Hand-over after the visit to a data-centre equipment supplier.

They join switches and servers over multimode ribbon fibre and want a hot-pluggable 40G QSFP+ SR4 optical transceiver: four lanes of 10.3 Gb/s each way, 850 nm, 100 m of OM3. They would take 100,000 a year. The module must leave the factory for 25 dollars or less, with at most 4 dollars in its mechanical parts.

**What it fits**
- Cage: body section 18.35 x 8.5 mm, within 0.1. The stop tab meets the module 4.2 mm ahead of its rear tip. Two side flaps hold it 29.6 mm ahead of the stop. Anything thicker than the body stays at least 48.2 mm ahead of the stop.
- Host connector: card edge 16.4 x 1.0 mm, 38 pads at 0.8 pitch, upper face 2.25 mm below the label face, ending 2.5 mm past the stop.
- The cage's heat sink bears on the face opposite the label. It needs 13 mm of width, flat within 0.075.
- Cable: female MPO-12 plug, port 8.7 x 5.1 mm. The plug presses on our ferrule with 10 N, 8.3 mm behind the catches.

**Use**
- A technician swaps it with the rack running, by a straight pull toward the aisle, without a tool. The latch must reset by itself.
- Ports are crowded. Outside the cage, allow 20 mm of width, 13 mm of height and 80 mm of reach, also while it is being pulled.
- Latched, it holds 90 N. Released, it comes out with 30 N or less. Plugging in puts up to 60 N on the card edge. Someone will tug the cable with 50 N.
- Mass 50 g or less, since the cage hangs on the host board.
- 3.3 V, 1.5 W at most, case 0 to 70 °C. Only the host's air cools the cage.
- The case must contain radio noise and stay isolated from the circuit's ground.
- The optical port must stay clean in shipping and storage.

---

Positions run back from the nose's front face. Sizes are in mm.

## What the cage and the cable decide

**1. Five forces, each with its own path.** The latched pull is 90 N, or 45 N a flap. Extraction is 30 N, or 15 N a side. The cable tug is 50 N, insertion puts 60 N on the card edge, and the plug's spring presses with 10 N. None of them should pass through the bond that aligns the optics.

**2. The optics hang under the board.** The card edge fixes the board's height: 2.25 above it and 8.5 - 2.25 - 1.0 = 5.25 below, walls included. A lens block that turns the light through 90 degrees and meets a fibre ferrule is 3.6 high, so it cannot go above. Below, a 0.9 floor leaves 4.35. The lens and its 0.2 clip take 3.8 of that. This side also faces the heat sink.

**3. A slack fibre jumper joins lens and port.** The alternative is to set the lens directly behind the port. That needs fewer parts, but the plug's 10 N would then load the lens bond. Instead, the port ferrule's collar and pin keeper stand against a cast seat at 19.5, and a ribbon bows over the 28.5 to the inner ferrule. Its lowest point is 2.18 under the port's axis, which gives about 0.27 of slack. The ferrule's play of 0.1 and the board's of 0.05 use 0.15. A jumper at the long end of its +0.3 tolerance bends to a radius of about 14, so the fibre must be a bend-insensitive grade.

## A housing that is mostly hollow

**4. Two zinc die castings.** The envelope is about 12.3 cm³, which in solid zinc is 12.3 x 6.6 = 81 g. The 50 g limit therefore calls for deep coring, with main walls near 0.9. Milled aluminium would be lighter, but its pockets, side tracks and shoulders need several cuts from several sides on every piece. With 4 dollars for all the mechanics, I cast the shapes and machine only the four threaded holes.

**5. The seam follows the board.** Behind the nose the castings part at the board's underside, so the board lies on the shell's ledges. The seam steps up 1.7 at the nose, and the shell holds ferrule, springs and slider before the cover goes on. Four M1.6 screws close it, with 3.35 of thread in the shell at the nose and 2.55 at the rear.

**6. Pegs take the insertion force.** Two 1.4 pegs stand in notches in the board's edges with 0.05 of play a side. Shear is 60 / (2 x 1.54) = 19 MPa. Four small ribs in the cover reach 0.03 into a nominal board's thickness, and crush on a thick one.

## Letting go of the cage

**7. The flaps bear on cast shoulders; a slider only lifts them.** If the flaps bore on the slider, a 90 N tug would draw them up the slopes that lift them and open the latch. The shoulders stand at 38.4, one land in the shell and one in the cover at each side. Each land is 1.65 high and meets the flap over 0.6. If the flap covers both lands, bearing stress is 45 / (2 x 1.65 x 0.6) = 23 MPa.

**8. A 2 mm stroke.** Each slider arm dips 0.9 under the flap, then climbs a 23 degree ramp. Drawn forward, its crest stands 0.3 above the shoulder, or 0.25 with the arm pressed in against its track. Four lugs then meet the shell, and further pull draws the module out. Small wings near the tips run in grooves and keep the arms from springing outward.

**9. Two coil springs.** Wire 0.25, mean diameter 1.25 and 15 coils give 70,000 x 0.25⁴ / (8 x 1.25³ x 15) = 1.17 N/mm. Compressed by 1 at rest and 3 at full stroke, the pair gives 2.3 and 7 N. With a further closed coil at each end, solid length is about 4.25, against 5.1 at full stroke.

**10. A soft tab rather than a swinging bail.** A bail crosses the port and needs finger room between neighbours. The tab's two rails pass beside the plug, 14.6 apart, and its grip stands ahead of the crowded row. It is no wider than the body.

## The port and its tug

**11. A moulded receptacle with two latch arms.** The arms snap behind the plug's ridges, and the plug's sleeve slides over and locks them. Their thinnest section is 3.4 x 0.6, so 50 N gives 25 / 2.04 = 12 MPa of tension. The catch pulls about 0.5 off that section's middle, which adds up to 25 x 0.5 / 0.204 = 61 MPa of bending before the sleeve helps. A flange in slots of both castings passes the tug to the housing. Flame-retardant glass-filled PBT is stiff, and still bears the roughly 1% strain of snapping.

## Heat and noise

**12. Soft pads on both board faces.** The dies take up to 0.95 W. A 7 x 10 pad leads heat to the cover, and two 9 x 2.5 strips beside the lens lead it to the shell. All are 1.5 thick in gaps of 1.15, a squeeze of 23%. At 5 W/mK the pad alone has 1.15 / (5 x 70) x 1000 = 3.3 K/W, so 1.5 W costs about 5 K there.

**13. Seals at the seam and the port.** A 0.7 conductive cord lies in a 0.55 deep groove along each side seam, squeezed 21%. Conductive foam closes round the port ferrule. The board's ground is kept apart from the castings.

## Making 100,000 a year

- Shell and cover: die cast, tumbled, plated with nickel over copper. The shell needs a slide at each side, then drilling and tapping. Both need draft, except at the ferrule seat.
- Slider: stainless 304 strip, 0.4, progressive die. One thickness, bend radius equal to it, reliefs beside the lugs.
- Pull tab: polyurethane moulded over the slider's ears, which need holes to key it.
- Receptacle: injection moulded, with slides for port, ferrule window and latch arms.
- Lens block: clear PPSU on diamond-turned inserts, with the mirror as an open notch.
- Dust plug: moulded elastomer with a cored nose.
- Ferrule clip: stamped spring stainless.
- Springs: coiled stainless wire.
- Foam, pads and label: die cut, so flat outlines with round corners.
- Board: six layers, gold fingers, reflow, then die bonding.
- Bought: four dies, fibre jumper with guide pins, seam cord, screws with locking patches.

## Order of assembly

1. Solder the board; bond and wire the dies.
2. Align and glue the lens block.
3. Set the inner ferrule on its posts and snap on the clip.
4. Slide foam gasket and receptacle over the port ferrule; stick on strips and pad.
5. Lay the seam cords in the shell and lower this engine in.
6. Press in the springs, which a ledge holds. Lower the slider 0.3 behind its place, so that its lugs miss them.
7. Close the cover, whose chamfer pushes the slider forward onto the springs. Drive the screws.
8. Load firmware, calibrate and test; fit label and dust plug.

## Check against the brief

- Body section: met, 18.35 x 8.5 nominal; casting tolerance to be measured.
- Stop and flap positions: met, 4.2 and 29.6.
- Thick nose ahead of the stop: met, 48.6 against 48.2.
- Card edge: met, 16.4 x 1.0, 2.25 below the label face, 2.5 past the stop. The 38 pads are still to be laid out.
- Heat-sink face: width met, 15.6 at its narrowest beside the keyway. A dimple 3 across and 0.2 deep breaks the face at 60; flatness of the rest to be tested. That is deeper than the 0.075 allowed, so the shell must lose the dimple before release, once the cage's drawing shows that nothing there uses it.
- Port: 8.7 x 5.2 just behind its funnel, but draft narrows it to 8.6 x 5.1 at its end, so the width is missed by 0.1 there; plug fit to be tested. The bore must become 0.1 wider all along before release, which gives 8.6 + 0.1 = 8.7 at its end. Neither this change nor the dimple's removal is in the model yet: it still has the narrower bore and the dimple.
- Ferrule position: met, 8.3 behind the catches.
- Outside the cage: width and height met, 18.35 and 11.4. Reach is about 68 at rest and 70 at full stroke, which leaves 10 for the soft tab's stretch. At 30 N its rails carry 30 / (2 x 1.9 x 1.8) = 4.4 MPa; the stretch has yet to be worked out for the chosen grade, and the tab shortened or stiffened if it exceeds 10.
- Toolless release and self-reset: provided by tab and springs; reset to be tested in a cage.
- 90 N latched, 50 N on the cable, 60 N insertion: the zinc's 19 and 23 MPa stay far below its yield of about 220. The receptacle's arms see 12 + 61 = 73 MPa, against about 120 for the PBT at room temperature but much less at 70 °C, so the cable tug isn't shown for a hot case. That must be worked out with the sleeve's help before release, and the arms thickened if it falls short; all three loads to be tested.
- Extraction under 30 N: to be tested. I expect about 25 N in a dry cage, which is a thin margin.
- Mass: about 40 g estimated; to be weighed.
- 1.5 W: the dies leave 0.55 W for everything else; to be tested.
- 0 to 70 °C case: to be tested. I estimate lasers and driver about 10 K above the case.
- Data rate, 100 m reach, noise and ground isolation: to be tested.
- Clean port: to be tested. The dust plug grips at top and bottom but leaves about 0.1 at each side (0.15 in the wider bore) and the keyway open, so only its nose's end, against the end wall of the bore, closes the way to the ferrule. Nothing is watertight.
- Cost: not costed. Casting, stamping, moulding and die cutting serve it.

Trade-offs I accept: a board under 0.97 thick is no longer clamped by the ribs and lies between pad and strips. The short jumper ties us to bend-insensitive fibre. The tab's grip is only 3.0 above the port's axis, so a tall plug must dip to pass under it.

design.py (build123d, millimetres) builds the pieces and their assembly, and ends with product, the parts list, where each made piece names the folder of its shop programs. Its other words: bodies: what moves as one, the first standing still; joins: how the copies of a body hold; joints: a tree, each at 0 in the pose drawn; holds_by: the pair that keeps a setting, or hand, or load; flexible: thin and springy; stops: copies that meet at the end of a range; springs: their two ends; cables: drawn only; order: each copy with the way it comes from, and how far; show: about six seconds of the product at work; stands: false if it is held, hung or bolted down; mounted: what a wall, door or bench holds; comes_out: pulls right out; part_of: the larger machine; limbs: a latch, tab or flap that bends as part of its piece; yearly: how many are made in a year; spec: the ratings, loads, sizes and flows of such a product; tools: tool points with their payload.

FILE: design.py
"""40G QSFP+ SR4 optical transceiver, label side up. x runs from the nose's face to the contacts."""
from functools import cache
from math import radians, sqrt, tan

from build123d import *


# Housing: a QSFP module (SFF-8661)
LENGTH, WIDTH, HEIGHT = 72.2, 18.35, 8.5
HALF = WIDTH / 2
NOSE_LENGTH, NOSE_HEIGHT, NOSE_SLOPE = 18.8, 11.4, 0.6
SINK_Z = 1.5  # heat-sink face
LABEL_Z = SINK_Z + HEIGHT
MID_Z = SINK_Z + HEIGHT / 2
STOP_X = LENGTH - 4.2  # meets the cage's stop tab
STOP_HALF, STOP_DEPTH = 8.2, 1.4
SHOULDER_X = STOP_X - 29.6  # the cage's flaps bear here
SHOULDER_Y = 8.85  # its top lies 0.25 or more under the lifted flap, and slopes out to the side
REAR_X, HOOD_Z = 64.4, 3.9
TONGUE_X, TONGUE_HALF, TONGUE_T = 69.6, 6.7, 0.65
KEYWAY_LENGTH, KEYWAY_WIDTH, KEYWAY_DEPTH = 22, 2.4, 0.8
DIMPLE_X, DIMPLE_D, DIMPLE_DEPTH = 60, 3, 0.2
EDGE_R, CORNER_R = 0.3, 1.5
WALL, ROOM_HALF, TRACK_GAP, DRAFT = 0.9, 5.4, 0.15, 2
PLAY, SNUG, FLOAT = 0.1, 0.05, 0.15
RECESS_X, RECESS_SIZE, RECESS_DEPTH = 39.4, (30.2, 16.8), 0.15
LABEL_SIZE, LABEL_R, LABEL_T = (26.6, 15), 1, 0.1

# Board: QSFP card edge, 16.4 x 1.0, 2.25 from the label face
CARD_X, CARD_HALF, BOARD_T = STOP_X + 2.5, 8.2, 1.0
BOARD_Z = LABEL_Z - 2.25
SEAM_Z = BOARD_Z - BOARD_T
BOARD_X, WIDE_X, BOARD_HALF, NECK_X, NECK_HALF = 39.5, 44, 6.9, 60.5, 5.8
PEG_D, PEG_X, PEG_Y = 1.4, 46.5, 6.5
PEGS = [(PEG_X, s * PEG_Y) for s in (1, -1)]
CRUSH_X, CRUSH_Y, CRUSH_RIB, CRUSH = (48.6, 59.9), 6.5, (0.1, 0.3), 0.03  # the cover's ribs: they give on a thick board before the cover bows

# Screws: M1.6, countersunk; x, y, head, length
THREAD, PITCH, CLEARANCE_D, HEAD_SUNK, HEAD_RIM = 1.6, 0.35, 1.8, 0.3, 0.2
NOSE_SCREW = (11.2, 7.2, 3.0, 6)
REAR_SCREW = (62.4, 7.5, 2.4, 5.5)
SCREWS = [(*NOSE_SCREW, NOSE_HEIGHT), (*REAR_SCREW, LABEL_Z)]
TAP_PAST, DRILL_PAST = 0.6, 1.15  # beyond the screw's tip

# Slider
SHEET, BEND_R, STROKE = 0.4, 0.4, 2
ENTRY = 0.3  # it is lowered in this far behind its place, so that its lugs miss the springs
ARM_Y = 8.95  # middle of the strip
ARM_LOW, ARM_HIGH, ARM_STEP_X = MID_Z - 3, MID_Z + 3, 21
BRIDGE_LENGTH = 6.3
DIP, DIP_X, RAMP_X, RAMP_HALF = 0.9, (31, 35.5), (38.1, 40.3), 1.3  # a ramp of 23 degrees
CREST, ARM_END, TIP_IN = 0.05, 41, 0.25  # the bend takes the crest back to the arm's face; past it the tip turns in
WING_X, WING = (36, 37.8), 0.5  # wings run in grooves of shell and cover, and hold the arm in
LUG_X, LUG_Y, LUG_LOW, LUG_HIGH, RELIEF, RELIEF_DEPTH = (14.5, 18), 7.7, 3.2, 8.3, 0.6, 1.0
SEAT_X, SEAT_Y, SEAT_LOW, NOTCH_X = 9.2, 7.25, 7.4, 11.2  # the lug that the spring pushes
JOGGLE, JOGGLE_X = 0.7, -0.35
EAR_X, EAR_Z, EAR_HOLE_D = -6.8, (5.2, 10), 1.2
EAR_HOLES = [(x, z) for x in (-5.4, -3.1) for z in (6.4, 8.8)]  # they key the tab
ARM_PATH = [(EAR_X, ARM_Y - JOGGLE), (JOGGLE_X - JOGGLE, ARM_Y - JOGGLE), (JOGGLE_X, ARM_Y), (DIP_X[0], ARM_Y),
            (DIP_X[1], ARM_Y - DIP), (RAMP_X[0], ARM_Y - DIP), (RAMP_X[1], ARM_Y + CREST), (ARM_END, ARM_Y + CREST - TIP_IN)]
TRACK_Y = ARM_Y - SHEET / 2 - PLAY
DIP_Y, GROOVE_X = TRACK_Y - DIP + SNUG, WING_X[0] - STROKE - PLAY  # the track under the dip; the front end of the wings' grooves
NOSE_SEAM_Z = LUG_HIGH + FLOAT

# Return springs: together 2.3 N at rest and 7 N at full stroke
SPRING_D, SPRING_WIRE, SPRING_COILS, SPRING_FREE, SPRING_FITTED = 1.5, 0.25, 15, 8.1, 7.1
SPRING_X, SPRING_Y, SPRING_Z = SEAT_X - SHEET / 2 - SPRING_FITTED, 7.9, 7.55
SPRING_FLOOR, SEAT_END = SPRING_Z - SPRING_D / 2 - SNUG, SEAT_X + SHEET / 2 + ENTRY + PLAY

# Pull tab
TAB_ROOT, TAB_END, TAB_Z, TAB_T, RAIL_Y = -1.4, -48, 10.8, 1.8, 7.3
WINDOW_X, GRIP_X, WAIST, FLARE = -34, -35.6, (-41, 6.4), 9.9
CHEEK_Z, CHEEK_X = 4.4, (-8, -12.8)
RIB_X, RIB_PITCH, RIB_LENGTHS = -41.1, 3.6, (4.6, 10.6, 4.6)

# Port: MPO adapter (IEC 61754-7), keyway toward the heat-sink face
PORT_Z = 6
MOUTH, PORT, KEY = (12.6, 7.9), (8.7, 5.1), (3.1, 0.7)
HOOK_X, CATCH_X, PORT_X, ROOT_X, PORT_END = 1.2, 2.6, 5.4, 10, 11.3
RIDGE_HALF, LATCH_HALF, SLIT, HOOK_SWING = 4.8, 1.7, 0.7, 4
HOOK_HALF, LATCH_T, CATCH_SLOPE = 5.4, 0.85, 0.3  # the hooks pass the bore of the plug's sleeve
FUNNEL = (1.8, 1.6)  # leads the plug into the port: length, rise
SOCKET, BEZEL_T, SKIN = (11, 8), 1, 0.8
FLANGE_X, FLANGE_T, FLANGE_WIDTH = 13, 1, 12.6
GASKET, GASKET_T, GASKET_SQUEEZE, SOFT_R = (12.6, 8.6), 2, 0.8, 0.5  # shell and cover each squeeze its height so far
GASKET_X = FLANGE_X + FLANGE_T

# Fibre jumper: MT ferrules (IEC 61754-5), a short one at the lens
MT, MT_LENGTH, MT_SHORT, MT_COLLAR, MT_COLLAR_LENGTH = (6.4, 2.5), 8, 4, (7, 3), 2
PIN_D, PIN_PITCH, PIN_OUT, KEEPER_T = 0.7, 4.6, 2.2, 0.6
FIBRES, FIBRE_PITCH, RIBBON, RIBBON_GAP = 12, 0.25, (3.1, 0.3), (3.9, 1.6)
RIBBON_BOW = (16.1, -2.18)  # the shortest jumper's lowest point: its slack takes up the play of ferrule and board
FERRULE_X = CATCH_X + 8.3
MT_COLLAR_X = FERRULE_X + MT_LENGTH - MT_COLLAR_LENGTH
BULKHEAD_X = FERRULE_X + MT_LENGTH + KEEPER_T
STEP_X, ROOM_X = BULKHEAD_X + 1.2, BULKHEAD_X + 3.4

# The shell's top edge (x, z), from the rear wall to the cheeks under the bridge
CHEEK_TOP, CHEEK_END, COVER_X = NOSE_HEIGHT - SHEET - 2 * FLOAT, BRIDGE_LENGTH - PLAY, BRIDGE_LENGTH
SEAM = [(REAR_X, SEAM_Z), (STEP_X, SEAM_Z), (STEP_X, NOSE_SEAM_Z), (CHEEK_END, NOSE_SEAM_Z), (CHEEK_END, CHEEK_TOP), (0, CHEEK_TOP)]

# Seam gasket: from the ribbon's notch, behind the seam's step, inside the latch track and outside the board to the rear screw
CORD_D, CORD_R, CORD_GROOVE = 0.7, 1.5, (0.85, 0.55)
CORD_X, CORD_Y, CORD_JOG_X = STEP_X + 1.1, (2.6, 6.75, 8.15), 42
CORD_PATH = [(CORD_X, CORD_Y[0]), (CORD_X, CORD_Y[1]), (CORD_JOG_X, CORD_Y[1]), (CORD_JOG_X + CORD_Y[2] - CORD_Y[1], CORD_Y[2]), (NECK_X, CORD_Y[2])]

# Optical engine
LENS_X, LENS, BEAM = 52, (8, 7.8, 3.6), 1.65  # the beam's height over the board
LENS_GATE, GATE_ROOM = (4.5, 6.5), 0.75  # the gate's place along the lens's side, and the room for its stub
MIRROR, DIE_ROOM = 2.5, (5.4, 6.2, 0.5)  # the mirror's distance from the lens's face
FACE_ROOM, LENSLET_D, LENSLET_R = 0.52, 0.24, (0.32, 0.2)  # radii at the fibres and at the dies
ARRAY, ARRAY_X, ARRAY_Y = (0.3, 1, 0.15), LENS_X + MIRROR, 4 * FIBRE_PITCH
CHIP, CHIP_X, CHIP_Y = (1.8, 2, 0.25), LENS_X + 4, 1.15
BOND_X, BOND_LANES, PAIR_PITCH = CHIP_X + 1.65, (2.3, 1.7, 1.1, 0.5), 0.25  # the board's bond pads: a pair to each lane
GROUND_X, GROUND_BONDS = CHIP_X + 1.15, (2.6, 2, 1.4, 0.8, 0.2)  # a wire down to the chip's ground land on each side of each pair
SUPPLY_BONDS, BUS_BONDS, SIDE_BOND_Y = (-0.7, -0.45, -0.2), (0.3, 0.75), 2.7  # along the chip's side
CLIP_T, CLIP_R, CLIP_HALF, CLIP_FORK, CLIP_BITE = 0.2, 0.8, 3.8, 1.75, 0.3
CLIP_LEG, CLIP_LEAN, CLIP_FLARE, BARB = 2.5, 25, (0.4, 0.8), 0.4  # the lean keeps the bend off the ferrule's collar, so that only the knee presses
CLIP_FORK_X = 1.5 - MT_SHORT

# Gap filler: a strip each side of the lens to the shell's pedestals, and a pad behind the dies to the cover
PAD, PAD_T, PAD_GAP = (7, 10), 1.5, 1.15
STRIP, STRIP_X, STRIP_Y = (9, 2.5), CHIP_X - 1.5, 5.55

# Dust plug
GRIP, GRIP_FRONT, GRIP_T = (10, 5.6), -10.4, 2.2
COLLAR, COLLAR_X, STEM, STEM_WAIST = (10.6, 6.2), -1, (8.6, 4.8), (-4, 6.4)
SCOOP_R, SCOOP_DEPTH, PLUG_OUT = 7, 0.9, 14
PLUG_OVER = 0.4  # its nose's root over the port's height; draft leaves half of it where it grips

STANDING = (Align.CENTER, Align.CENTER, Align.MIN)


def block(x0, x1, y0, y1, z0, z1, mode=Mode.ADD):
    with Locations((min(x0, x1), min(y0, y1), min(z0, z1))):
        Box(abs(x1 - x0), abs(y1 - y0), abs(z1 - z0), align=Align.MIN, mode=mode)


def bar(x0, x1, size, r=0.0, z=0.0, taper=0.0, mode=Mode.ADD):
    """A centred section, width by height, along x."""
    with BuildSketch(Plane.YZ.offset(x0)) as section:
        with Locations((0, z)):
            RectangleRounded(*size, r) if r else Rectangle(*size)
    extrude(section.sketch, x1 - x0, taper=taper, mode=mode)


def pocket(x0, x1, half, floor, way, draft=DRAFT):
    """A cored pocket, sized at its floor, that opens with draft upward (way 1) or downward (-1)."""
    with BuildPart() as core:
        with BuildSketch(Plane.XY.offset(floor)):
            with Locations(((x0 + x1) / 2, 0)):
                RectangleRounded(x1 - x0, 2 * half, EDGE_R + 0.1)
        extrude(amount=NOSE_HEIGHT, dir=(0, 0, way), taper=-draft)
        fillet(core.faces().sort_by(Axis.Z)[0 if way > 0 else -1].edges(), EDGE_R)
    add(core.part, mode=Mode.SUBTRACT)


def across(points, half, mode=Mode.ADD):
    """A side view (x, z), carried across the width."""
    with BuildSketch(Plane.XZ) as side:
        Polygon(*points, align=None)
    extrude(side.sketch, half, both=True, mode=mode)


def strip(points, thickness, radius):
    """The edge view of strip that is bent along these middle points."""
    with BuildSketch() as view:
        with BuildLine(mode=Mode.PRIVATE) as middle:
            FilletPolyline(*points, radius=radius + thickness / 2)
        for side in (Side.LEFT, Side.RIGHT):
            add(Face(middle.wire().offset_2d(thickness / 2, side=side)))
    return view.sketch


def board_outline():
    half = [(BOARD_X, NECK_HALF), (WIDE_X, NECK_HALF), (WIDE_X, BOARD_HALF), (NECK_X, BOARD_HALF), (NECK_X, NECK_HALF),
            (REAR_X + PLAY, NECK_HALF), (REAR_X + PLAY, CARD_HALF), (CARD_X, CARD_HALF)]
    with BuildSketch() as plan:
        Polygon(*[(x, -y) for x, y in half], *half[::-1], align=None)
        fillet(plan.vertices(), 0.5)
    return plan.sketch


@cache
def housing():
    """The outside of both castings, with the tracks for the slider's arms."""
    with BuildPart() as part:
        bar(0, NOSE_LENGTH + NOSE_SLOPE, (WIDTH, NOSE_HEIGHT), EDGE_R, NOSE_HEIGHT / 2)
        across([(0, 0), (NOSE_LENGTH - NOSE_SLOPE, 0), (NOSE_LENGTH, SINK_Z), (NOSE_LENGTH + NOSE_SLOPE, LABEL_Z),
                (NOSE_LENGTH, NOSE_HEIGHT), (0, NOSE_HEIGHT)], WIDTH, Mode.INTERSECT)
        bar(0, LENGTH, (WIDTH, HEIGHT), EDGE_R, MID_Z)
        low, high, tip, slot = ARM_LOW - FLOAT, ARM_HIGH + FLOAT, ARM_END + ENTRY + SNUG, RAMP_HALF + 2 * PLAY
        for s in (1, -1):
            for x0, x1, y, z0, z1 in [(0, COVER_X, TRACK_Y, low, NOSE_HEIGHT),
                                      (0, SHOULDER_X, TRACK_Y, low, NOSE_SEAM_Z),
                                      (ARM_STEP_X - STROKE - PLAY, SHOULDER_X, TRACK_Y, low, high),
                                      (DIP_X[0] - STROKE, SHOULDER_X, DIP_Y, low, high),
                                      (SHOULDER_X, tip, DIP_Y, MID_Z - slot, MID_Z + slot)]:
                block(x0, x1, s * y, s * WIDTH, z0, z1, Mode.SUBTRACT)
        # Grooves for the arms' wings, flared at the mouth
        lip, deep = DIP_Y + SHEET + 2 * SNUG, ARM_HIGH - MID_Z + WING + PLAY
        with BuildSketch(Plane.YZ.offset(GROOVE_X)):
            half = [(DIP_Y, deep), (lip, deep), (lip + PLAY, high - MID_Z)]
            Polygon(*[(y, MID_Z - z) for y, z in half], *[(y, MID_Z + z) for y, z in half[::-1]], align=None)
            mirror(about=Plane.YZ)
        extrude(amount=SHOULDER_X - GROOVE_X, dir=(1, 0, 0), mode=Mode.SUBTRACT)
        # A lifted flap slides off over the shoulder's slope
        with BuildSketch(Plane.XY.offset(low)):
            Polygon((SHOULDER_X, SHOULDER_Y), (tip, HALF), (SHOULDER_X, HALF), align=None)
            mirror(about=Plane.XZ)
        extrude(amount=high - low, dir=(0, 0, 1), mode=Mode.SUBTRACT)
    return part.part


def make_shell(tapped=True):
    mouth_floor, floor = PORT_Z - MOUTH[1] / 2 - SKIN, SINK_Z + WALL
    front, rear = STRIP_X - STRIP[0] / 2 - PLAY, STRIP_X + STRIP[0] / 2 + PLAY
    low, high = PORT_Z - MT_COLLAR[1] / 2 - PLAY, PORT_Z + MT_COLLAR[1] / 2 + PLAY
    lean = (high - floor) * tan(radians(DRAFT))
    with BuildPart() as part:
        add(housing())
        across([(0, 0), (LENGTH, 0), (LENGTH, HOOD_Z - 0.5), (LENGTH - 0.8, HOOD_Z), (REAR_X, HOOD_Z), *SEAM], WIDTH, Mode.INTERSECT)
        chamfer(part.edges().filter_by(Axis.X).group_by(Axis.Z)[-1], EDGE_R)
        # Stop face, keyway and dimple on the heat-sink face
        block(STOP_X, LENGTH, -STOP_HALF, STOP_HALF, 0, SINK_Z + STOP_DEPTH, Mode.SUBTRACT)
        block(LENGTH - KEYWAY_LENGTH, LENGTH, HALF - KEYWAY_WIDTH, WIDTH, 0, SINK_Z + KEYWAY_DEPTH, Mode.SUBTRACT)
        with Locations((DIMPLE_X, 0, SINK_Z)):
            Cylinder(DIMPLE_D / 2, 2 * DIMPLE_DEPTH, mode=Mode.SUBTRACT)
        # Room for the latch arms and the plug's sleeve, with less draft to leave a wall beside the springs
        pocket(-1, ROOT_X - 1.2, MOUTH[0] / 2 + SNUG, mouth_floor, 1, DRAFT - 0.5)
        # The inside from front to rear
        for x0, x1, half, z in [(-1, BEZEL_T + 0.15, MOUTH[0] / 2 + SKIN + SNUG, mouth_floor),  # bezel
                                (PORT_X, GASKET_X - 0.2, SOCKET[0] / 2 + SNUG, PORT_Z - SOCKET[1] / 2),  # receptacle
                                (FLANGE_X, GASKET_X + FLOAT, FLANGE_WIDTH / 2 + 0.4, PORT_Z - SOCKET[1] / 2 - EDGE_R),  # its flange
                                (FLANGE_X + 0.2, GASKET_X + GASKET_T - PLAY, GASKET[0] / 2 - PLAY, PORT_Z - GASKET[1] / 2 + GASKET_SQUEEZE),  # gasket
                                (MT_COLLAR_X - PLAY + lean, BULKHEAD_X - lean, ROOM_HALF, floor),  # the ferrule's collar
                                (BULKHEAD_X - 1, ROOM_X + 1, RIBBON_GAP[0] / 2, PORT_Z - RIBBON_GAP[1] / 2),  # ribbon
                                (ROOM_X, front, ROOM_HALF, floor),  # its bow
                                (front - 1, rear + 1, LENS[1] / 2 + 0.25, floor),  # lens, between the pedestals
                                (LENS_X + LENS_GATE[0] - GATE_ROOM, rear + 1, LENS[1] / 2 + GATE_ROOM, floor),  # its gate
                                (front - EDGE_R, rear + EDGE_R, BOARD_HALF + 0.2, SEAM_Z - PAD_GAP),  # thermal strips
                                (rear, REAR_X - WALL - 0.15, NECK_HALF - 0.15, floor),  # the coupling capacitors, between the rear screws
                                (NECK_X, REAR_X + 1, NECK_HALF - 0.15, SEAM_Z - TRACK_GAP)]:  # over the board's tracks
            pocket(x0, x1, half, z, 1)
        # The port ferrule's notch, and its seat without draft, on which it stands square
        block(GASKET_X + 1, BULKHEAD_X - 1, -MT[0] / 2 - PLAY, MT[0] / 2 + PLAY, PORT_Z - MT[1] / 2 - PLAY, NOSE_HEIGHT, Mode.SUBTRACT)
        across([(MT_COLLAR_X - PLAY, low), (BULKHEAD_X, low), (BULKHEAD_X, high), (BULKHEAD_X + EDGE_R, NOSE_SEAM_Z), (MT_COLLAR_X - PLAY, NOSE_SEAM_Z)],
               MT_COLLAR[0] / 2 + 0.2, Mode.SUBTRACT)
        with BuildSketch(Plane.XY.offset(SEAM_Z)):  # grooves for the seam gaskets
            add(strip(CORD_PATH, CORD_GROOVE[0], CORD_R - CORD_GROOVE[0] / 2))
            mirror(about=Plane.XZ)
        extrude(amount=CORD_GROOVE[1], dir=(0, 0, -1), mode=Mode.SUBTRACT)
        # Pegs locate board and cover
        with BuildSketch(Plane.XY.offset(SEAM_Z)):
            with Locations(*PEGS):
                Circle(PEG_D / 2)
        extrude(amount=BOARD_T - PLAY, taper=DRAFT)
        for s in (1, -1):
            # Spring pocket, whose end holds the spring until the lug takes over; the lug's room; the window that ends the stroke
            for end, z in ((SPRING_X + SPRING_FITTED + PLAY, SPRING_FLOOR), (SEAT_END, SEAT_LOW - FLOAT)):
                block(SPRING_X, end, s * (SPRING_Y - SPRING_D / 2), s * HALF, z, NOSE_SEAM_Z, Mode.SUBTRACT)
            block(LUG_X[0] - STROKE, LUG_X[1] + ENTRY + PLAY, s * (LUG_Y - PLAY), s * HALF, LUG_LOW - 2 * FLOAT, NOSE_SEAM_Z, Mode.SUBTRACT)
            for x, y, _, length, face in SCREWS if tapped else []:
                bottom = face - HEAD_SUNK - length - DRILL_PAST
                with Locations((x, s * y, bottom + DRILL_PAST - TAP_PAST)):
                    Cylinder(THREAD / 2, HEIGHT, align=STANDING, mode=Mode.SUBTRACT)
                with Locations((x, s * y, bottom)):
                    Cylinder((THREAD - PITCH) / 2, HEIGHT, align=STANDING, mode=Mode.SUBTRACT)
    return part.part

def make_cover():
    with BuildPart() as part:
        add(housing())
        # The chamfer under its front face pushes the slider's bridge forward into place
        across([(COVER_X, NOSE_HEIGHT), (COVER_X, NOSE_SEAM_Z + 2 * ENTRY), (COVER_X + ENTRY + PLAY, NOSE_SEAM_Z), (STEP_X + PLAY, NOSE_SEAM_Z),
                (STEP_X + PLAY, SEAM_Z), (REAR_X, SEAM_Z), (REAR_X, NOSE_HEIGHT)], WIDTH, Mode.INTERSECT)
        with BuildSketch():
            RectangleRounded(2 * REAR_X, WIDTH, CORNER_R)
        extrude(amount=NOSE_HEIGHT, mode=Mode.INTERSECT)
        # Tongue over the contacts
        with BuildSketch(Plane.XY.offset(LABEL_Z)):
            with Locations((REAR_X, 0)):
                RectangleRounded(2 * (TONGUE_X - REAR_X), 2 * TONGUE_HALF, 0.6)
        extrude(amount=-TONGUE_T)
        with BuildSketch(Plane.XY.offset(LABEL_Z)):  # recess for the label
            with Locations((RECESS_X, 0)):
                RectangleRounded(*RECESS_SIZE, 1)
        extrude(amount=-RECESS_DEPTH, mode=Mode.SUBTRACT)
        # Rebate for the board, with crush ribs that clamp it on the shell's ledges
        with BuildSketch(Plane.XY.offset(SEAM_Z)):
            add(board_outline())
            offset(amount=FLOAT)
            with Locations(*PEGS):
                Circle(PEG_D / 2 + PLAY)
        extrude(amount=BOARD_T + PLAY, mode=Mode.SUBTRACT)
        with BuildSketch(Plane.XY.offset(BOARD_Z - CRUSH)):
            with Locations(*[(x, s * CRUSH_Y) for x in CRUSH_X for s in (1, -1)]):
                Rectangle(*CRUSH_RIB)
        extrude(amount=CRUSH + PLAY, taper=-30)
        # The inside from front to rear
        for x0, x1, half, z in [(0, GASKET_X - 0.2, SOCKET[0] / 2 + SNUG, PORT_Z + SOCKET[1] / 2 + PLAY),  # receptacle
                                (FLANGE_X, GASKET_X + FLOAT, FLANGE_WIDTH / 2 + 0.4, PORT_Z + SOCKET[1] / 2 + EDGE_R),  # its flange
                                (FLANGE_X + 0.2, GASKET_X + GASKET_T + 0.2, GASKET[0] / 2 + 0.2, PORT_Z + GASKET[1] / 2 - GASKET_SQUEEZE),  # gasket
                                (ROOM_X, REAR_X - WALL, ROOM_HALF, BOARD_Z + PAD_GAP),  # the board's parts and the thermal pad
                                (NECK_X + 1, REAR_X - WALL, NECK_HALF, BOARD_Z + PAD_GAP),  # the coupling capacitors
                                (NECK_X + 0.5, REAR_X + 1, NECK_HALF - 0.15, BOARD_Z + PLAY + TRACK_GAP)]:  # over the board's tracks
            pocket(x0, x1, half, z, -1)
        # Sunk seats for the screws' heads
        for x, y, head, _, face in SCREWS:
            with Locations(*[(x, s * y, face - HEAD_SUNK - HEAD_RIM + 0.15) for s in (1, -1)]):
                Cylinder(head / 2 + 0.15, 1, align=STANDING, mode=Mode.SUBTRACT)
                CounterSinkHole(CLEARANCE_D / 2, head / 2 + 0.15, counter_sink_angle=90)
    return part.part


def arm_outline():
    """An arm seen from the side (x, z), before its lugs are bent in: from the ear round the tip to the bridge."""
    low, high = LUG_LOW + RELIEF_DEPTH, LUG_HIGH - RELIEF_DEPTH
    a, b, (wing, end) = LUG_X[0] - RELIEF, LUG_X[1] + RELIEF, WING_X
    seat = SEAT_X - BEND_R - SHEET / 2 - 0.2
    tip = [(wing, ARM_LOW), (wing, ARM_LOW - WING), (end, ARM_LOW - WING), (end, MID_Z - RAMP_HALF), (ARM_END, MID_Z - RAMP_HALF)]
    return [(EAR_X, EAR_Z[1]), (EAR_X, EAR_Z[0]), (0, EAR_Z[0]), (0, ARM_LOW), (a, ARM_LOW), (a, low), (b, low), (b, ARM_LOW),
            *tip, *[(x, 2 * MID_Z - z) for x, z in tip[::-1]], (ARM_STEP_X, ARM_HIGH), (ARM_STEP_X, LUG_HIGH),
            (b, LUG_HIGH), (b, high), (a, high), (a, LUG_HIGH), (NOTCH_X, LUG_HIGH), (NOTCH_X, SEAT_LOW - 0.5),
            (seat, SEAT_LOW - 0.5), (seat, LUG_HIGH), (BRIDGE_LENGTH, LUG_HIGH), (BRIDGE_LENGTH, EAR_Z[1])]


@cache
def make_latch_slider():
    top = NOSE_HEIGHT - SHEET / 2
    with BuildPart() as part:
        # Arm: joggled ear, dip for the cage's flap, and the ramp that lifts it
        extrude(strip(ARM_PATH, SHEET, BEND_R), NOSE_HEIGHT)
        with BuildSketch(Plane.XZ) as side:
            Polygon(*arm_outline(), align=None)
            fillet([v for v in side.vertices() if v.X < 0 or v.Y < EAR_Z[1] - 1], SHEET / 2)
            with Locations(*EAR_HOLES):
                Circle(EAR_HOLE_D / 2, mode=Mode.SUBTRACT)
        extrude(amount=-WIDTH, mode=Mode.INTERSECT)
        # Stop lugs, spring lug and half the bridge
        for z, root in ((LUG_LOW + SHEET / 2, LUG_LOW + RELIEF_DEPTH), (LUG_HIGH - SHEET / 2, LUG_HIGH - RELIEF_DEPTH)):
            extrude(Plane.YZ.offset(LUG_X[0]) * strip([(ARM_Y, root), (ARM_Y, z), (LUG_Y, z)], SHEET, BEND_R), LUG_X[1] - LUG_X[0])
        extrude(Pos(Z=SEAT_LOW) * strip([(SEAT_X - 1, ARM_Y), (SEAT_X, ARM_Y), (SEAT_X, SEAT_Y)], SHEET, BEND_R), LUG_HIGH - SEAT_LOW)
        extrude(Plane.YZ * strip([(ARM_Y, EAR_Z[1]), (ARM_Y, top), (0, top)], SHEET, BEND_R), BRIDGE_LENGTH)
        mirror(about=Plane.XZ)
    return part.part


def make_pull_tab(solid=False):
    under, lean = TAB_Z - TAB_T, (TAB_Z - TAB_T - CHEEK_Z) * tan(radians(1))
    half = [(TAB_ROOT, HALF), (GRIP_X, HALF), WAIST, (TAB_END, FLARE)]
    with BuildPart() as part:
        # Cheeks round the slider's ears
        with BuildSketch(Plane.YZ.offset(TAB_ROOT)):
            Polygon((RAIL_Y, under), (RAIL_Y + lean, CHEEK_Z), (HALF - lean, CHEEK_Z), (HALF, under), align=None)
            mirror(about=Plane.YZ)
        extrude(amount=TAB_END)
        with BuildSketch(Plane.XZ) as side:
            Polygon((TAB_ROOT, TAB_Z), (TAB_ROOT, under), (TAB_ROOT - lean, CHEEK_Z), (CHEEK_X[0], CHEEK_Z), (CHEEK_X[1], under),
                    (WINDOW_X, under), (WINDOW_X, TAB_Z), align=None)
            fillet([v for v in side.vertices() if CHEEK_X[1] - 1 < v.X < CHEEK_X[0] + 1], 3)
        extrude(amount=WIDTH, both=True, mode=Mode.INTERSECT)
        # Rails and waisted grip
        with BuildSketch(Plane.XY.offset(under)) as plan:
            Polygon(*half, *[(x, -y) for x, y in half[::-1]], align=None)
            for x, r in ((GRIP_X, 4), (WAIST[0], 6), (TAB_END, 1.2)):
                fillet([v for v in plan.vertices() if abs(v.X - x) < 0.01], r)
            with Locations((0, 0)):
                RectangleRounded(-2 * WINDOW_X, 2 * RAIL_Y, 1.2, mode=Mode.SUBTRACT)
        extrude(amount=TAB_T)
        fillet(part.edges().group_by(Axis.Z)[-1], 0.4)
        with BuildSketch(Plane.XY.offset(TAB_Z)):
            for k, length in enumerate(RIB_LENGTHS):
                with Locations((RIB_X + (k - 1) * RIB_PITCH, 0)):
                    SlotOverall(length, 0.9, rotation=90)
        extrude(amount=0.2, taper=30)
        if not solid:
            add(make_latch_slider(), mode=Mode.SUBTRACT)
    return part.part


def make_receptacle():
    bezel = (MOUTH[0] + 2 * SKIN, MOUTH[1] + 2 * SKIN)
    inner, throat = PORT[0] / 2, PORT[1] / 2 - 0.5
    with BuildPart() as part:
        bar(0, BEZEL_T, bezel, 0.5)
        bar(0, PORT_X + SKIN, (PORT[0], bezel[1]))
        bar(0, PORT_X, MOUTH, 0.5, taper=0.5, mode=Mode.SUBTRACT)
        bar(PORT_X, FLANGE_X, SOCKET, 0.5)
        bar(FLANGE_X, GASKET_X, (FLANGE_WIDTH, SOCKET[1]), 0.5)
        # Port with its funnel, keyway, and the ferrule's window with its lead-in
        bar(PORT_X, PORT_END, (PORT[0], PORT[1] + PLAY), 0.5, taper=0.5, mode=Mode.SUBTRACT)
        across([(PORT_X, -throat - FUNNEL[1]), (PORT_X + FUNNEL[0], -throat), (PORT_X + FUNNEL[0], throat), (PORT_X, throat + FUNNEL[1])], inner, Mode.SUBTRACT)
        bar(PORT_X, PORT_END, (KEY[0], 2 * KEY[1]), z=-PORT[1] / 2 - 0.05, taper=0.5, mode=Mode.SUBTRACT)
        bar(PORT_END, GASKET_X, (MT[0] + 2 * PLAY, MT[1] + 2 * PLAY), mode=Mode.SUBTRACT)
        chamfer(part.faces().sort_by(Axis.X)[-1].inner_wires()[0].edges(), 0.4)
        # Latch arms, whose hooks fall in behind the plug's ridges; its sleeve slides over their tips
        bar(PORT_X, ROOT_X, (WIDTH, 2 * (LATCH_HALF + SLIT)), mode=Mode.SUBTRACT)
        with BuildSketch():
            Polygon((ROOT_X, inner), (ROOT_X, HOOK_HALF), (ROOT_X - 0.5, inner + LATCH_T), (PORT_X + 1.2, inner + LATCH_T), (PORT_X, HOOK_HALF),
                    (HOOK_X + 0.4, HOOK_HALF), (HOOK_X, HOOK_HALF - 0.2), (HOOK_X, RIDGE_HALF), (CATCH_X - 0.4, inner), (CATCH_X, inner),
                    (CATCH_X + CATCH_SLOPE, RIDGE_HALF), (PORT_X - 0.8, RIDGE_HALF), (PORT_X, inner), align=None)
            mirror(about=Plane.XZ)
        extrude(amount=LATCH_HALF, both=True)
    return part.part


def make_dust_plug():
    neck, head = HOOK_X - PLAY, GRIP_FRONT + GRIP_T
    with BuildPart() as part:
        # Finger grip on a waisted stem
        with BuildSketch():
            half = [(head, STEM[0] / 2), (STEM_WAIST[0], STEM_WAIST[1] / 2), (COLLAR_X, STEM_WAIST[1] / 2)]
            Polygon(*[(x, -y) for x, y in half], *half[::-1], align=None)
        extrude(amount=STEM[1] / 2, both=True)
        with Locations(*[((head + COLLAR_X) / 2, 0, s * (STEM[1] / 2 + SCOOP_R - SCOOP_DEPTH)) for s in (1, -1)]):
            Cylinder(SCOOP_R, WIDTH, rotation=(90, 0, 0), mode=Mode.SUBTRACT)
        bar(GRIP_FRONT, head, GRIP, 0.5)
        fillet(part.faces().sort_by(Axis.X)[0].edges(), 0.4)
        with Locations((GRIP_FRONT, 0)):
            Box(0.3, 0.3, HEIGHT, rotation=(0, 0, 45), mode=Mode.SUBTRACT)  # seam down the grip
        bar(COLLAR_X, neck, COLLAR, 0.6)
        # Nose, a little over the port's height, with ridges for the latch arms and room for ferrule and pins
        bar(neck, PORT_END, (PORT[0] - PLAY, PORT[1] + PLUG_OVER), 0.8, taper=0.5)
        chamfer(part.faces().sort_by(Axis.X)[-1].edges(), 0.2)
        with BuildSketch():
            half = [(CATCH_X, PORT[0] / 2 - PLAY), (CATCH_X + 0.4, RIDGE_HALF - PLAY), (CATCH_X + 1.2, RIDGE_HALF - PLAY), (PORT_X, PORT[0] / 2 - PLAY)]
            Polygon(*[(x, -y) for x, y in half], *half[::-1], align=None)
        extrude(amount=LATCH_HALF - 0.2, both=True)
        bar(PORT_X, PORT_END, (MT[0] + 0.4, MT[1] + 0.5), 0.4, mode=Mode.SUBTRACT)
    return part.part


def make_circuit_board():
    """Its ground is kept apart from the castings, as the standard asks."""
    with BuildPart() as part:
        with BuildSketch():
            add(board_outline())
            with Locations((PEG_X, PEG_Y + 0.5), (PEG_X, -PEG_Y - 0.5)):
                SlotCenterToCenter(1, PEG_D + 2 * SNUG, rotation=90, mode=Mode.SUBTRACT)
        extrude(amount=BOARD_T)
    return part.part


def make_lens_block():
    """Stands on the board at z = 0; the ferrule meets its face at x = 0."""
    length, width, height = LENS
    with BuildPart() as part:
        with BuildSketch():
            with Locations((length / 2, 0)):
                RectangleRounded(length, width, 0.4)
        extrude(amount=height)
        fillet(part.faces().sort_by(Axis.Z)[-1].edges(), 0.3)
        across([(length - 0.7, height), (length, height - 0.7), (length, height)], width, Mode.SUBTRACT)  # leads the clip on
        block(1.1, 1.1 + DIE_ROOM[0], -DIE_ROOM[1] / 2, DIE_ROOM[1] / 2, 0, DIE_ROOM[2], Mode.SUBTRACT)
        block(length - BARB - PLAY, length, -width, width, 0, BEAM + PLAY, Mode.SUBTRACT)  # the clip snaps under this ledge
        # The notch's 45 degree face is the mirror
        across([(MIRROR - 1.1, height), (MIRROR - 0.9, BEAM + 0.9), (MIRROR + 0.2, BEAM - 0.2), (MIRROR + 0.7, BEAM - 0.2), (MIRROR + 0.9, height)],
               2, Mode.SUBTRACT)
        bar(0, FACE_ROOM, (3.4, 1), z=BEAM, mode=Mode.SUBTRACT)
        sunk = [sqrt(r**2 - (LENSLET_D / 2) ** 2) for r in LENSLET_R]
        for r, centre in zip(LENSLET_R, ((FACE_ROOM + sunk[0], 0, BEAM), (MIRROR, 0, DIE_ROOM[2] + sunk[1]))):
            with Locations(centre), GridLocations(0, FIBRE_PITCH, 1, FIBRES):
                Sphere(r, rotation=(90, 0, 0))
        # Posts for the ferrule's guide holes: from inserts ground to microns
        with BuildSketch(Plane.YZ):
            with Locations((PIN_PITCH / 2, BEAM), (-PIN_PITCH / 2, BEAM)):
                Circle(PIN_D / 2 - 0.005)
        extrude(amount=-1.4)
        chamfer(part.edges().group_by(Axis.X)[0], 0.1)
    return part.part


def clip_path():
    """The clip's middle line (x, z), in the lens block's coordinates."""
    z, knees = LENS[2] + CLIP_T / 2, (-MT_SHORT - CLIP_T / 2 + CLIP_BITE, LENS[0] - BARB)
    legs = [[(x + s * CLIP_FLARE[0], z - CLIP_LEG - CLIP_FLARE[1]), (x, z - CLIP_LEG), (x + s * CLIP_LEG * tan(radians(CLIP_LEAN)), z)]
            for x, s in zip(knees, (-1, 1))]
    return legs[0] + legs[1][::-1]


def make_ferrule_clip():
    with BuildPart() as part:
        extrude(Plane.XZ * strip(clip_path(), CLIP_T, CLIP_R), CLIP_HALF, both=True)
        block(-2 * MT_SHORT, CLIP_FORK_X, -CLIP_FORK, CLIP_FORK, 0, HEIGHT, Mode.SUBTRACT)  # fork round the ribbon
    return part.part


def make_inner_ferrule(length=MT_SHORT):
    """Its polished face at x = 0."""
    with BuildPart() as part:
        bar(0, length, MT)
        bar(length - MT_COLLAR_LENGTH, length, MT_COLLAR)
        with Locations(Plane.YZ), GridLocations(PIN_PITCH, 0, 2, 1):
            Hole(PIN_D / 2)
    return part.part


def make_port_ferrule():
    """The male ferrule, with its two guide pins and their keeper."""
    with BuildPart() as part:
        add(make_inner_ferrule(MT_LENGTH))
        bar(MT_LENGTH, MT_LENGTH + KEEPER_T, MT_COLLAR)
        with BuildSketch(Plane.YZ.offset(MT_LENGTH)):
            with GridLocations(PIN_PITCH, 0, 2, 1):
                Circle(PIN_D / 2)
        extrude(amount=-MT_LENGTH - PIN_OUT)
        chamfer(part.edges().group_by(Axis.X)[0], 0.15)
    return part.part


def make_fibre_ribbon():
    # Bend-insensitive fibre bears a radius of 7.5, and the longest jumper bends at 14; this is the shortest, in arcs of 30
    run, drop = LENS_X - MT_SHORT - BULKHEAD_X, SEAM_Z - BEAM - PORT_Z
    with BuildPart() as part:
        with BuildSketch(Plane.XZ):
            with BuildLine():
                for z in (RIBBON[1] / 2, -RIBBON[1] / 2):
                    bow = Vector(RIBBON_BOW) + (0, z)
                    for end in (Vector(0, z), Vector(run, z + drop)):
                        way = ((bow - end).X, 0)
                        first = TangentArc(end, (end + bow) / 2, tangent=way)
                        TangentArc(first @ 1, bow, tangent=first % 1)
                for x, z in ((0, 0), (run, drop)):
                    Line((x, z - RIBBON[1] / 2), (x, z + RIBBON[1] / 2))
            make_face()
        extrude(amount=RIBBON[0] / 2, both=True)
    return part.part


def make_die(size):
    with BuildPart() as part:
        Box(*size, align=STANDING)
    return part.part


def flat(size, r, thickness, hole=None):
    with BuildPart() as part:
        with BuildSketch():
            RectangleRounded(*size, r)
            if hole:
                Rectangle(*hole, mode=Mode.SUBTRACT)
        extrude(amount=thickness)
    return part.part


def make_label():
    return flat(LABEL_SIZE, LABEL_R, LABEL_T)


def make_thermal_pad():
    return flat(PAD, SOFT_R, PAD_T)


def make_thermal_strip():
    return flat(STRIP, SOFT_R, PAD_T)


def make_emi_gasket():
    return flat(GASKET, SOFT_R, GASKET_T, MT)


def make_seam_gasket():
    with BuildPart() as part:
        with BuildLine() as path:
            FilletPolyline(*CORD_PATH, radius=CORD_R)
        with BuildSketch(path.line ^ 0):
            Circle(CORD_D / 2)
        sweep()
    return part.part


def make_return_spring():
    with BuildPart() as part:
        with BuildSketch():
            Circle(SPRING_D / 2)
            Circle(SPRING_D / 2 - SPRING_WIRE, mode=Mode.SUBTRACT)
        extrude(amount=SPRING_FITTED)
    return part.part


def make_screw(head, length):
    """Countersunk, with a cross recess; the top of its head at z = 0."""
    with BuildPart() as part:
        with BuildSketch(Plane.XZ):
            Polygon((0, 0), (0, -length), (THREAD / 2, -length), (THREAD / 2, -HEAD_RIM - (head - THREAD) / 2), (head / 2, -HEAD_RIM), (head / 2, 0), align=None)
        revolve(axis=Axis.Z)
        for plane in (Plane.XZ, Plane.YZ):
            with BuildSketch(plane):
                Polygon((-0.3 * head, 0), (-0.2, -0.8), (0.2, -0.8), (0.3 * head, 0), align=None)
            extrude(amount=0.18, both=True, mode=Mode.SUBTRACT)
    return part.part

if __name__ == "__main__":
    spring, cord, filler = make_return_spring(), make_seam_gasket(), make_thermal_strip()
    nose_screw, rear_screw = make_screw(*NOSE_SCREW[2:]), make_screw(*REAR_SCREW[2:])
    down = Rot(180, 0, 0)
    assembly = Compound(children=[
        Location() * make_shell(),  # Shell-1
        Location() * make_cover(),  # Cover-1
        Location() * make_latch_slider(),  # Latch slider-1
        Location() * make_pull_tab(),  # Pull tab-1
        *[Location((SPRING_X, s * SPRING_Y, SPRING_Z), (0, 90, 0)) * spring for s in (-1, 1)],  # Return spring
        Pos(Z=PORT_Z) * make_receptacle(),  # Receptacle-1
        Pos(Z=PORT_Z) * make_dust_plug(),  # Dust plug-1
        Plane.YZ.location * Pos(0, PORT_Z, GASKET_X) * make_emi_gasket(),  # EMI gasket-1
        *[Location((0, 0, SEAM_Z - CORD_GROOVE[1] + CORD_D / 2), (turn, 0, 0)) * cord for turn in (180, 0)],  # Seam gasket
        Pos(Z=BOARD_Z) * down * make_circuit_board(),  # Circuit board-1
        Pos(ARRAY_X, -ARRAY_Y, SEAM_Z) * down * make_die(ARRAY),  # Laser array-1
        Pos(ARRAY_X, ARRAY_Y, SEAM_Z) * down * make_die(ARRAY),
        Pos(CHIP_X, -CHIP_Y, SEAM_Z) * down * make_die(CHIP),  # Driver chip-1
        Pos(CHIP_X, CHIP_Y, SEAM_Z) * down * make_die(CHIP),  # Amplifier chip-1
        Pos(LENS_X, 0, SEAM_Z) * down * make_lens_block(),  # Lens block-1
        Pos(LENS_X, 0, SEAM_Z) * down * make_ferrule_clip(),  # Ferrule clip-1
        Pos(FERRULE_X, 0, PORT_Z) * make_port_ferrule(),  # Port ferrule-1
        Pos(BULKHEAD_X, 0, PORT_Z) * make_fibre_ribbon(),  # Fibre ribbon-1
        Location((LENS_X, 0, SEAM_Z - BEAM), (0, 0, 180)) * make_inner_ferrule(),  # Inner ferrule-1
        Pos(CHIP_X, 0, BOARD_Z) * make_thermal_pad(),  # Thermal pad-1
        *[Pos(STRIP_X, s * STRIP_Y, SEAM_Z - PAD_T) * filler for s in (-1, 1)],  # Thermal strip
        *[Pos(NOSE_SCREW[0], s * NOSE_SCREW[1], NOSE_HEIGHT - HEAD_SUNK) * nose_screw for s in (-1, 1)],  # Nose screw
        *[Pos(REAR_SCREW[0], s * REAR_SCREW[1], LABEL_Z - HEAD_SUNK) * rear_screw for s in (-1, 1)],  # Rear screw
        Pos(RECESS_X, 0, LABEL_Z - RECESS_DEPTH) * make_label(),  # Label-1
    ])

JUMPER = "MT to short MT fibre jumper, length +0.3/-0, 12 x bend-insensitive OM3, male end with guide pins and keeper"
DIES = ["Laser array-1", "Photodiode array-1", "Driver chip-1", "Amplifier chip-1"]
STRIPS = ["Thermal strip-1", "Thermal strip-2"]
UP, DOWN, FRONT = [0, 0, 1], [0, 0, -1], [-1, 0, 0]


def chip_pad(y):
    """The pad on the chip's rear edge whose wire fans out toward y."""
    return CHIP_X + 0.8, CHIP_Y + 0.75 * (y - GROUND_BONDS[2]), CHIP[2]


# Each gold wire's two ends: x, y, and height over the board. From each diode's two poles to the chip; from the chip to pairs, ground, supply and bus
BOND_WIRES = [*[((ARRAY_X + 0.1, y, ARRAY[2]), (CHIP_X - 0.8, y, CHIP[2])) for y in (ARRAY_Y + (n - 3.5) * FIBRE_PITCH / 2 for n in range(8))],
              *[(chip_pad(y), (BOND_X, y, 0)) for lane in BOND_LANES for y in (lane - PAIR_PITCH / 2, lane + PAIR_PITCH / 2)],
              *[(chip_pad(y), (GROUND_X, 0.6 * chip_pad(y)[1] + 0.4 * y, 0)) for y in GROUND_BONDS],
              *[((CHIP_X + x, CHIP_Y + 0.9, CHIP[2]), (CHIP_X + x, SIDE_BOND_Y, 0)) for x in SUPPLY_BONDS + BUS_BONDS]]


def bond_wire(side, *ends):
    return {"d": 0.025, "finish": "gold", "through": [["housing", [x, side * y, SEAM_Z - z], way] for (x, y, z), way in zip(ends, (DOWN, UP))]}


def plug_move(out, swing, seconds):
    return {"move": {"unplug": out, "near hook": swing, "far hook": swing}, "seconds": seconds}


def screw(name, length):
    return {"bought": name, "material": "stainless steel 304", "finish": "stainless steel",
            "threads": [{"male": True, "d": THREAD, "pitch": PITCH, "from": [0, 0, -1], "to": [0, 0, -length]}]}


product = {
    "name": "40G QSFP+ SR4 optical transceiver",
    "yearly": 100000,
    "pieces": {
        "Shell": {"folder": "shell", "material": "zinc", "finish": "nickel"},
        "Cover": {"folder": "cover", "material": "zinc", "finish": "nickel"},
        "Latch slider": {"folder": "slider", "material": "stainless steel 304", "finish": "stainless steel"},  # half-hard strip
        "Pull tab": {"folder": "pull_tab", "material": "TPU", "finish": "#d5c8a6 plastic"},
        "Return spring": {"folder": "return_spring", "material": "stainless steel 304", "finish": "stainless steel"},
        "Receptacle": {"folder": "receptacle", "material": "PBT-GF30 V0", "finish": "black plastic"},
        "Dust plug": {"folder": "dust_plug", "material": "TPE", "finish": "black rubber"},
        "EMI gasket": {"folder": "emi_gasket", "material": "foam", "finish": "dark grey rubber"},  # nickel-copper plated, conductive
        "Circuit board": {"folder": "board", "material": "FR4", "finish": "green plastic"},
        "Lens block": {"folder": "lens_block", "material": "PPSU", "finish": "clear"},
        "Ferrule clip": {"folder": "ferrule_clip", "material": "stainless spring steel 301", "finish": "stainless steel", "flexible": True},
        "Thermal pad": {"folder": "thermal_pad", "material": "silicone", "finish": "#8fa6c4 rubber"},  # ceramic filled, 5 W/mK, adhesive on one face
        "Thermal strip": {"folder": "thermal_strip", "material": "silicone", "finish": "#8fa6c4 rubber"},  # of the same sheet
        "Label": {"folder": "label", "material": "PET", "finish": "white plastic"},
        "Seam gasket": {"bought": "conductive silicone EMI cord 0.7, nickel-graphite filled", "material": "silicone", "finish": "dark grey rubber"},
        "Laser array": {"bought": "VCSEL array die 1 x 4, 850 nm, 10 Gb/s, 0.05 W", "finish": "gold", "grams": 0.0002},
        "Photodiode array": {"bought": "PIN photodiode array die 1 x 4, 850 nm, 10 Gb/s", "finish": "gold", "grams": 0.0002},
        "Driver chip": {"bought": "VCSEL driver die, 4 x 10 Gb/s, 3.3 V 0.5 W", "finish": "dark grey plastic", "grams": 0.002},
        "Amplifier chip": {"bought": "transimpedance amplifier die, 4 x 10 Gb/s, 3.3 V 0.4 W", "finish": "dark grey plastic", "grams": 0.002},
        "Port ferrule": {"bought": JUMPER, "material": "PPS-GF40", "finish": "dark grey plastic"},
        "Fibre ribbon": {"bought": JUMPER, "material": "glass", "finish": "#58c4c4 plastic", "flexible": True},  # twelve coated fibres
        "Inner ferrule": {"bought": JUMPER, "material": "PPS-GF40", "finish": "dark grey plastic"},
        "Nose screw": screw("ISO 7046 countersunk cross-recess screw M1.6x6 with locking patch", NOSE_SCREW[3]),
        "Rear screw": screw("JCIS 10-70 small-head countersunk cross-recess screw M1.6x5.5 with locking patch", REAR_SCREW[3]),
    },
    "bodies": {"housing": ["Shell-1"], "slider": ["Latch slider-1", "Pull tab-1"], "plug": ["Dust plug-1"]},
    "joins": [["Pull tab-1", "Latch slider-1", "overmould"],
              *[[copy, "Circuit board-1", "glue"] for copy in (*DIES, *STRIPS, "Lens block-1", "Thermal pad-1")],
              ["Ferrule clip-1", "Lens block-1", "snap"], ["Label-1", "Cover-1", "glue"]],
    "joints": [{"name": "release", "type": "slide", "on": "housing", "moves": "slider", "at": [LUG_X[0], 0, MID_Z], "axis": FRONT, "range": [0, STROKE]},
               {"name": "unplug", "type": "slide", "on": "housing", "moves": "plug", "at": [PORT_X, 0, PORT_Z], "axis": FRONT, "range": [0, PLUG_OUT],
                "comes_out": True, "holds_by": ["Dust plug-1", "Receptacle-1"]}],
    "stops": [{"joint": "release", "at": 0, "between": ["Latch slider-1", "Cover-1"]},
              {"joint": "release", "at": STROKE, "between": ["Latch slider-1", "Shell-1"]},
              {"joint": "unplug", "at": 0, "between": ["Dust plug-1", "Receptacle-1"]}],
    "limbs": [{"name": name, "of": "Receptacle-1", "at": [ROOT_X, s * 5, 0], "axis": [0, 0, -s], "range": [0, HOOK_SWING],
               "box": [[BEZEL_T + PLAY, s * 5 - 0.8, -LATCH_HALF - PLAY], [ROOT_X, s * 5 + 0.8, LATCH_HALF + PLAY]]}
              for name, s in (("near hook", -1), ("far hook", 1))],
    "cables": [bond_wire(s, *wire) for s in (-1, 1) for wire in BOND_WIRES],
    "springs": [{"copy": f"Return spring-{k}", "from": ["housing", [SPRING_X, s * SPRING_Y, SPRING_Z]],
                 "to": ["slider", [SPRING_X + SPRING_FITTED, s * SPRING_Y, SPRING_Z]]} for k, s in ((1, -1), (2, 1))],
    "order": [{"put": ["Shell-1"]},
              {"put": ["Seam gasket-1", "Seam gasket-2"], "from": UP, "travel": 6},
              {"group": "engine", "steps": [
                  {"put": ["Circuit board-1"]},
                  *[{"put": [die], "from": DOWN, "travel": 5} for die in DIES],
                  {"put": ["Lens block-1"], "from": DOWN, "travel": 6},
                  {"put": ["Port ferrule-1", "Fibre ribbon-1", "Inner ferrule-1"], "path": [[-2, 0, 0], [0, 0, -6]]},
                  {"put": ["Ferrule clip-1"], "from": DOWN, "travel": 6},
                  {"put": ["EMI gasket-1"], "from": FRONT, "travel": 10},
                  {"put": ["Receptacle-1"], "from": FRONT, "travel": 10},
                  {"put": STRIPS, "from": DOWN, "travel": 6},
                  {"put": ["Thermal pad-1"], "from": UP, "travel": 6}]},
              {"put": ["@engine"], "from": UP, "travel": 14},
              {"put": ["Return spring-1"], "from": [0, -1, 0], "travel": 5},
              {"put": ["Return spring-2"], "from": [0, 1, 0], "travel": 5},
              {"group": "release", "steps": [{"put": ["Latch slider-1"]}, {"put": ["Pull tab-1"], "from": FRONT, "travel": 8}]},  # moulded in place
              {"put": ["@release"], "path": [[ENTRY, 0, 0], [0, 0, 12]]},
              {"put": ["Cover-1"], "from": UP, "travel": 10},
              {"put": ["Nose screw-1", "Nose screw-2", "Rear screw-1", "Rear screw-2"], "from": UP, "travel": 10},
              {"put": ["Label-1"], "from": UP, "travel": 5},
              {"put": ["Dust plug-1"], "from": FRONT, "travel": PLUG_OUT}],
    "show": [plug_move(0.4, HOOK_SWING, 0.3), plug_move(3, 0, 0.4), plug_move(PLUG_OUT, 0, 0.8),
             *2 * [{"move": {"release": STROKE}, "seconds": 1}, {"move": {"release": 0}, "seconds": 0.5}],
             plug_move(3, 0, 0.8), plug_move(0.4, HOOK_SWING, 0.4), plug_move(0, 0, 0.3)],
    "stands": False, "mounted": ["Shell-1"], "part_of": "network switch",
    "spec": {"size": [LENGTH - TAB_END, WIDTH, NOSE_HEIGHT], "grams": 40, "volts": 3.3, "watts": 1.5,
             "mates": [["Shell-1", "QSFP module"], ["Receptacle-1", "MPO adapter"], ["Port ferrule-1", "MT ferrule"]],
             "swap": {"pull": FRONT, "grip": "Pull tab-1", "release": "release", "tools": False},
             "loads": [{"joint": "release", "newtons": 30},  # extraction
                       {"on": "Receptacle-1", "newtons": 50, "way": FRONT},  # a pull on the cable, whose sleeve props the hooks
                       {"on": "Circuit board-1", "newtons": 60, "way": FRONT, "at": [CARD_X, 0, SEAM_Z + BOARD_T / 2]}]},  # insertion
}
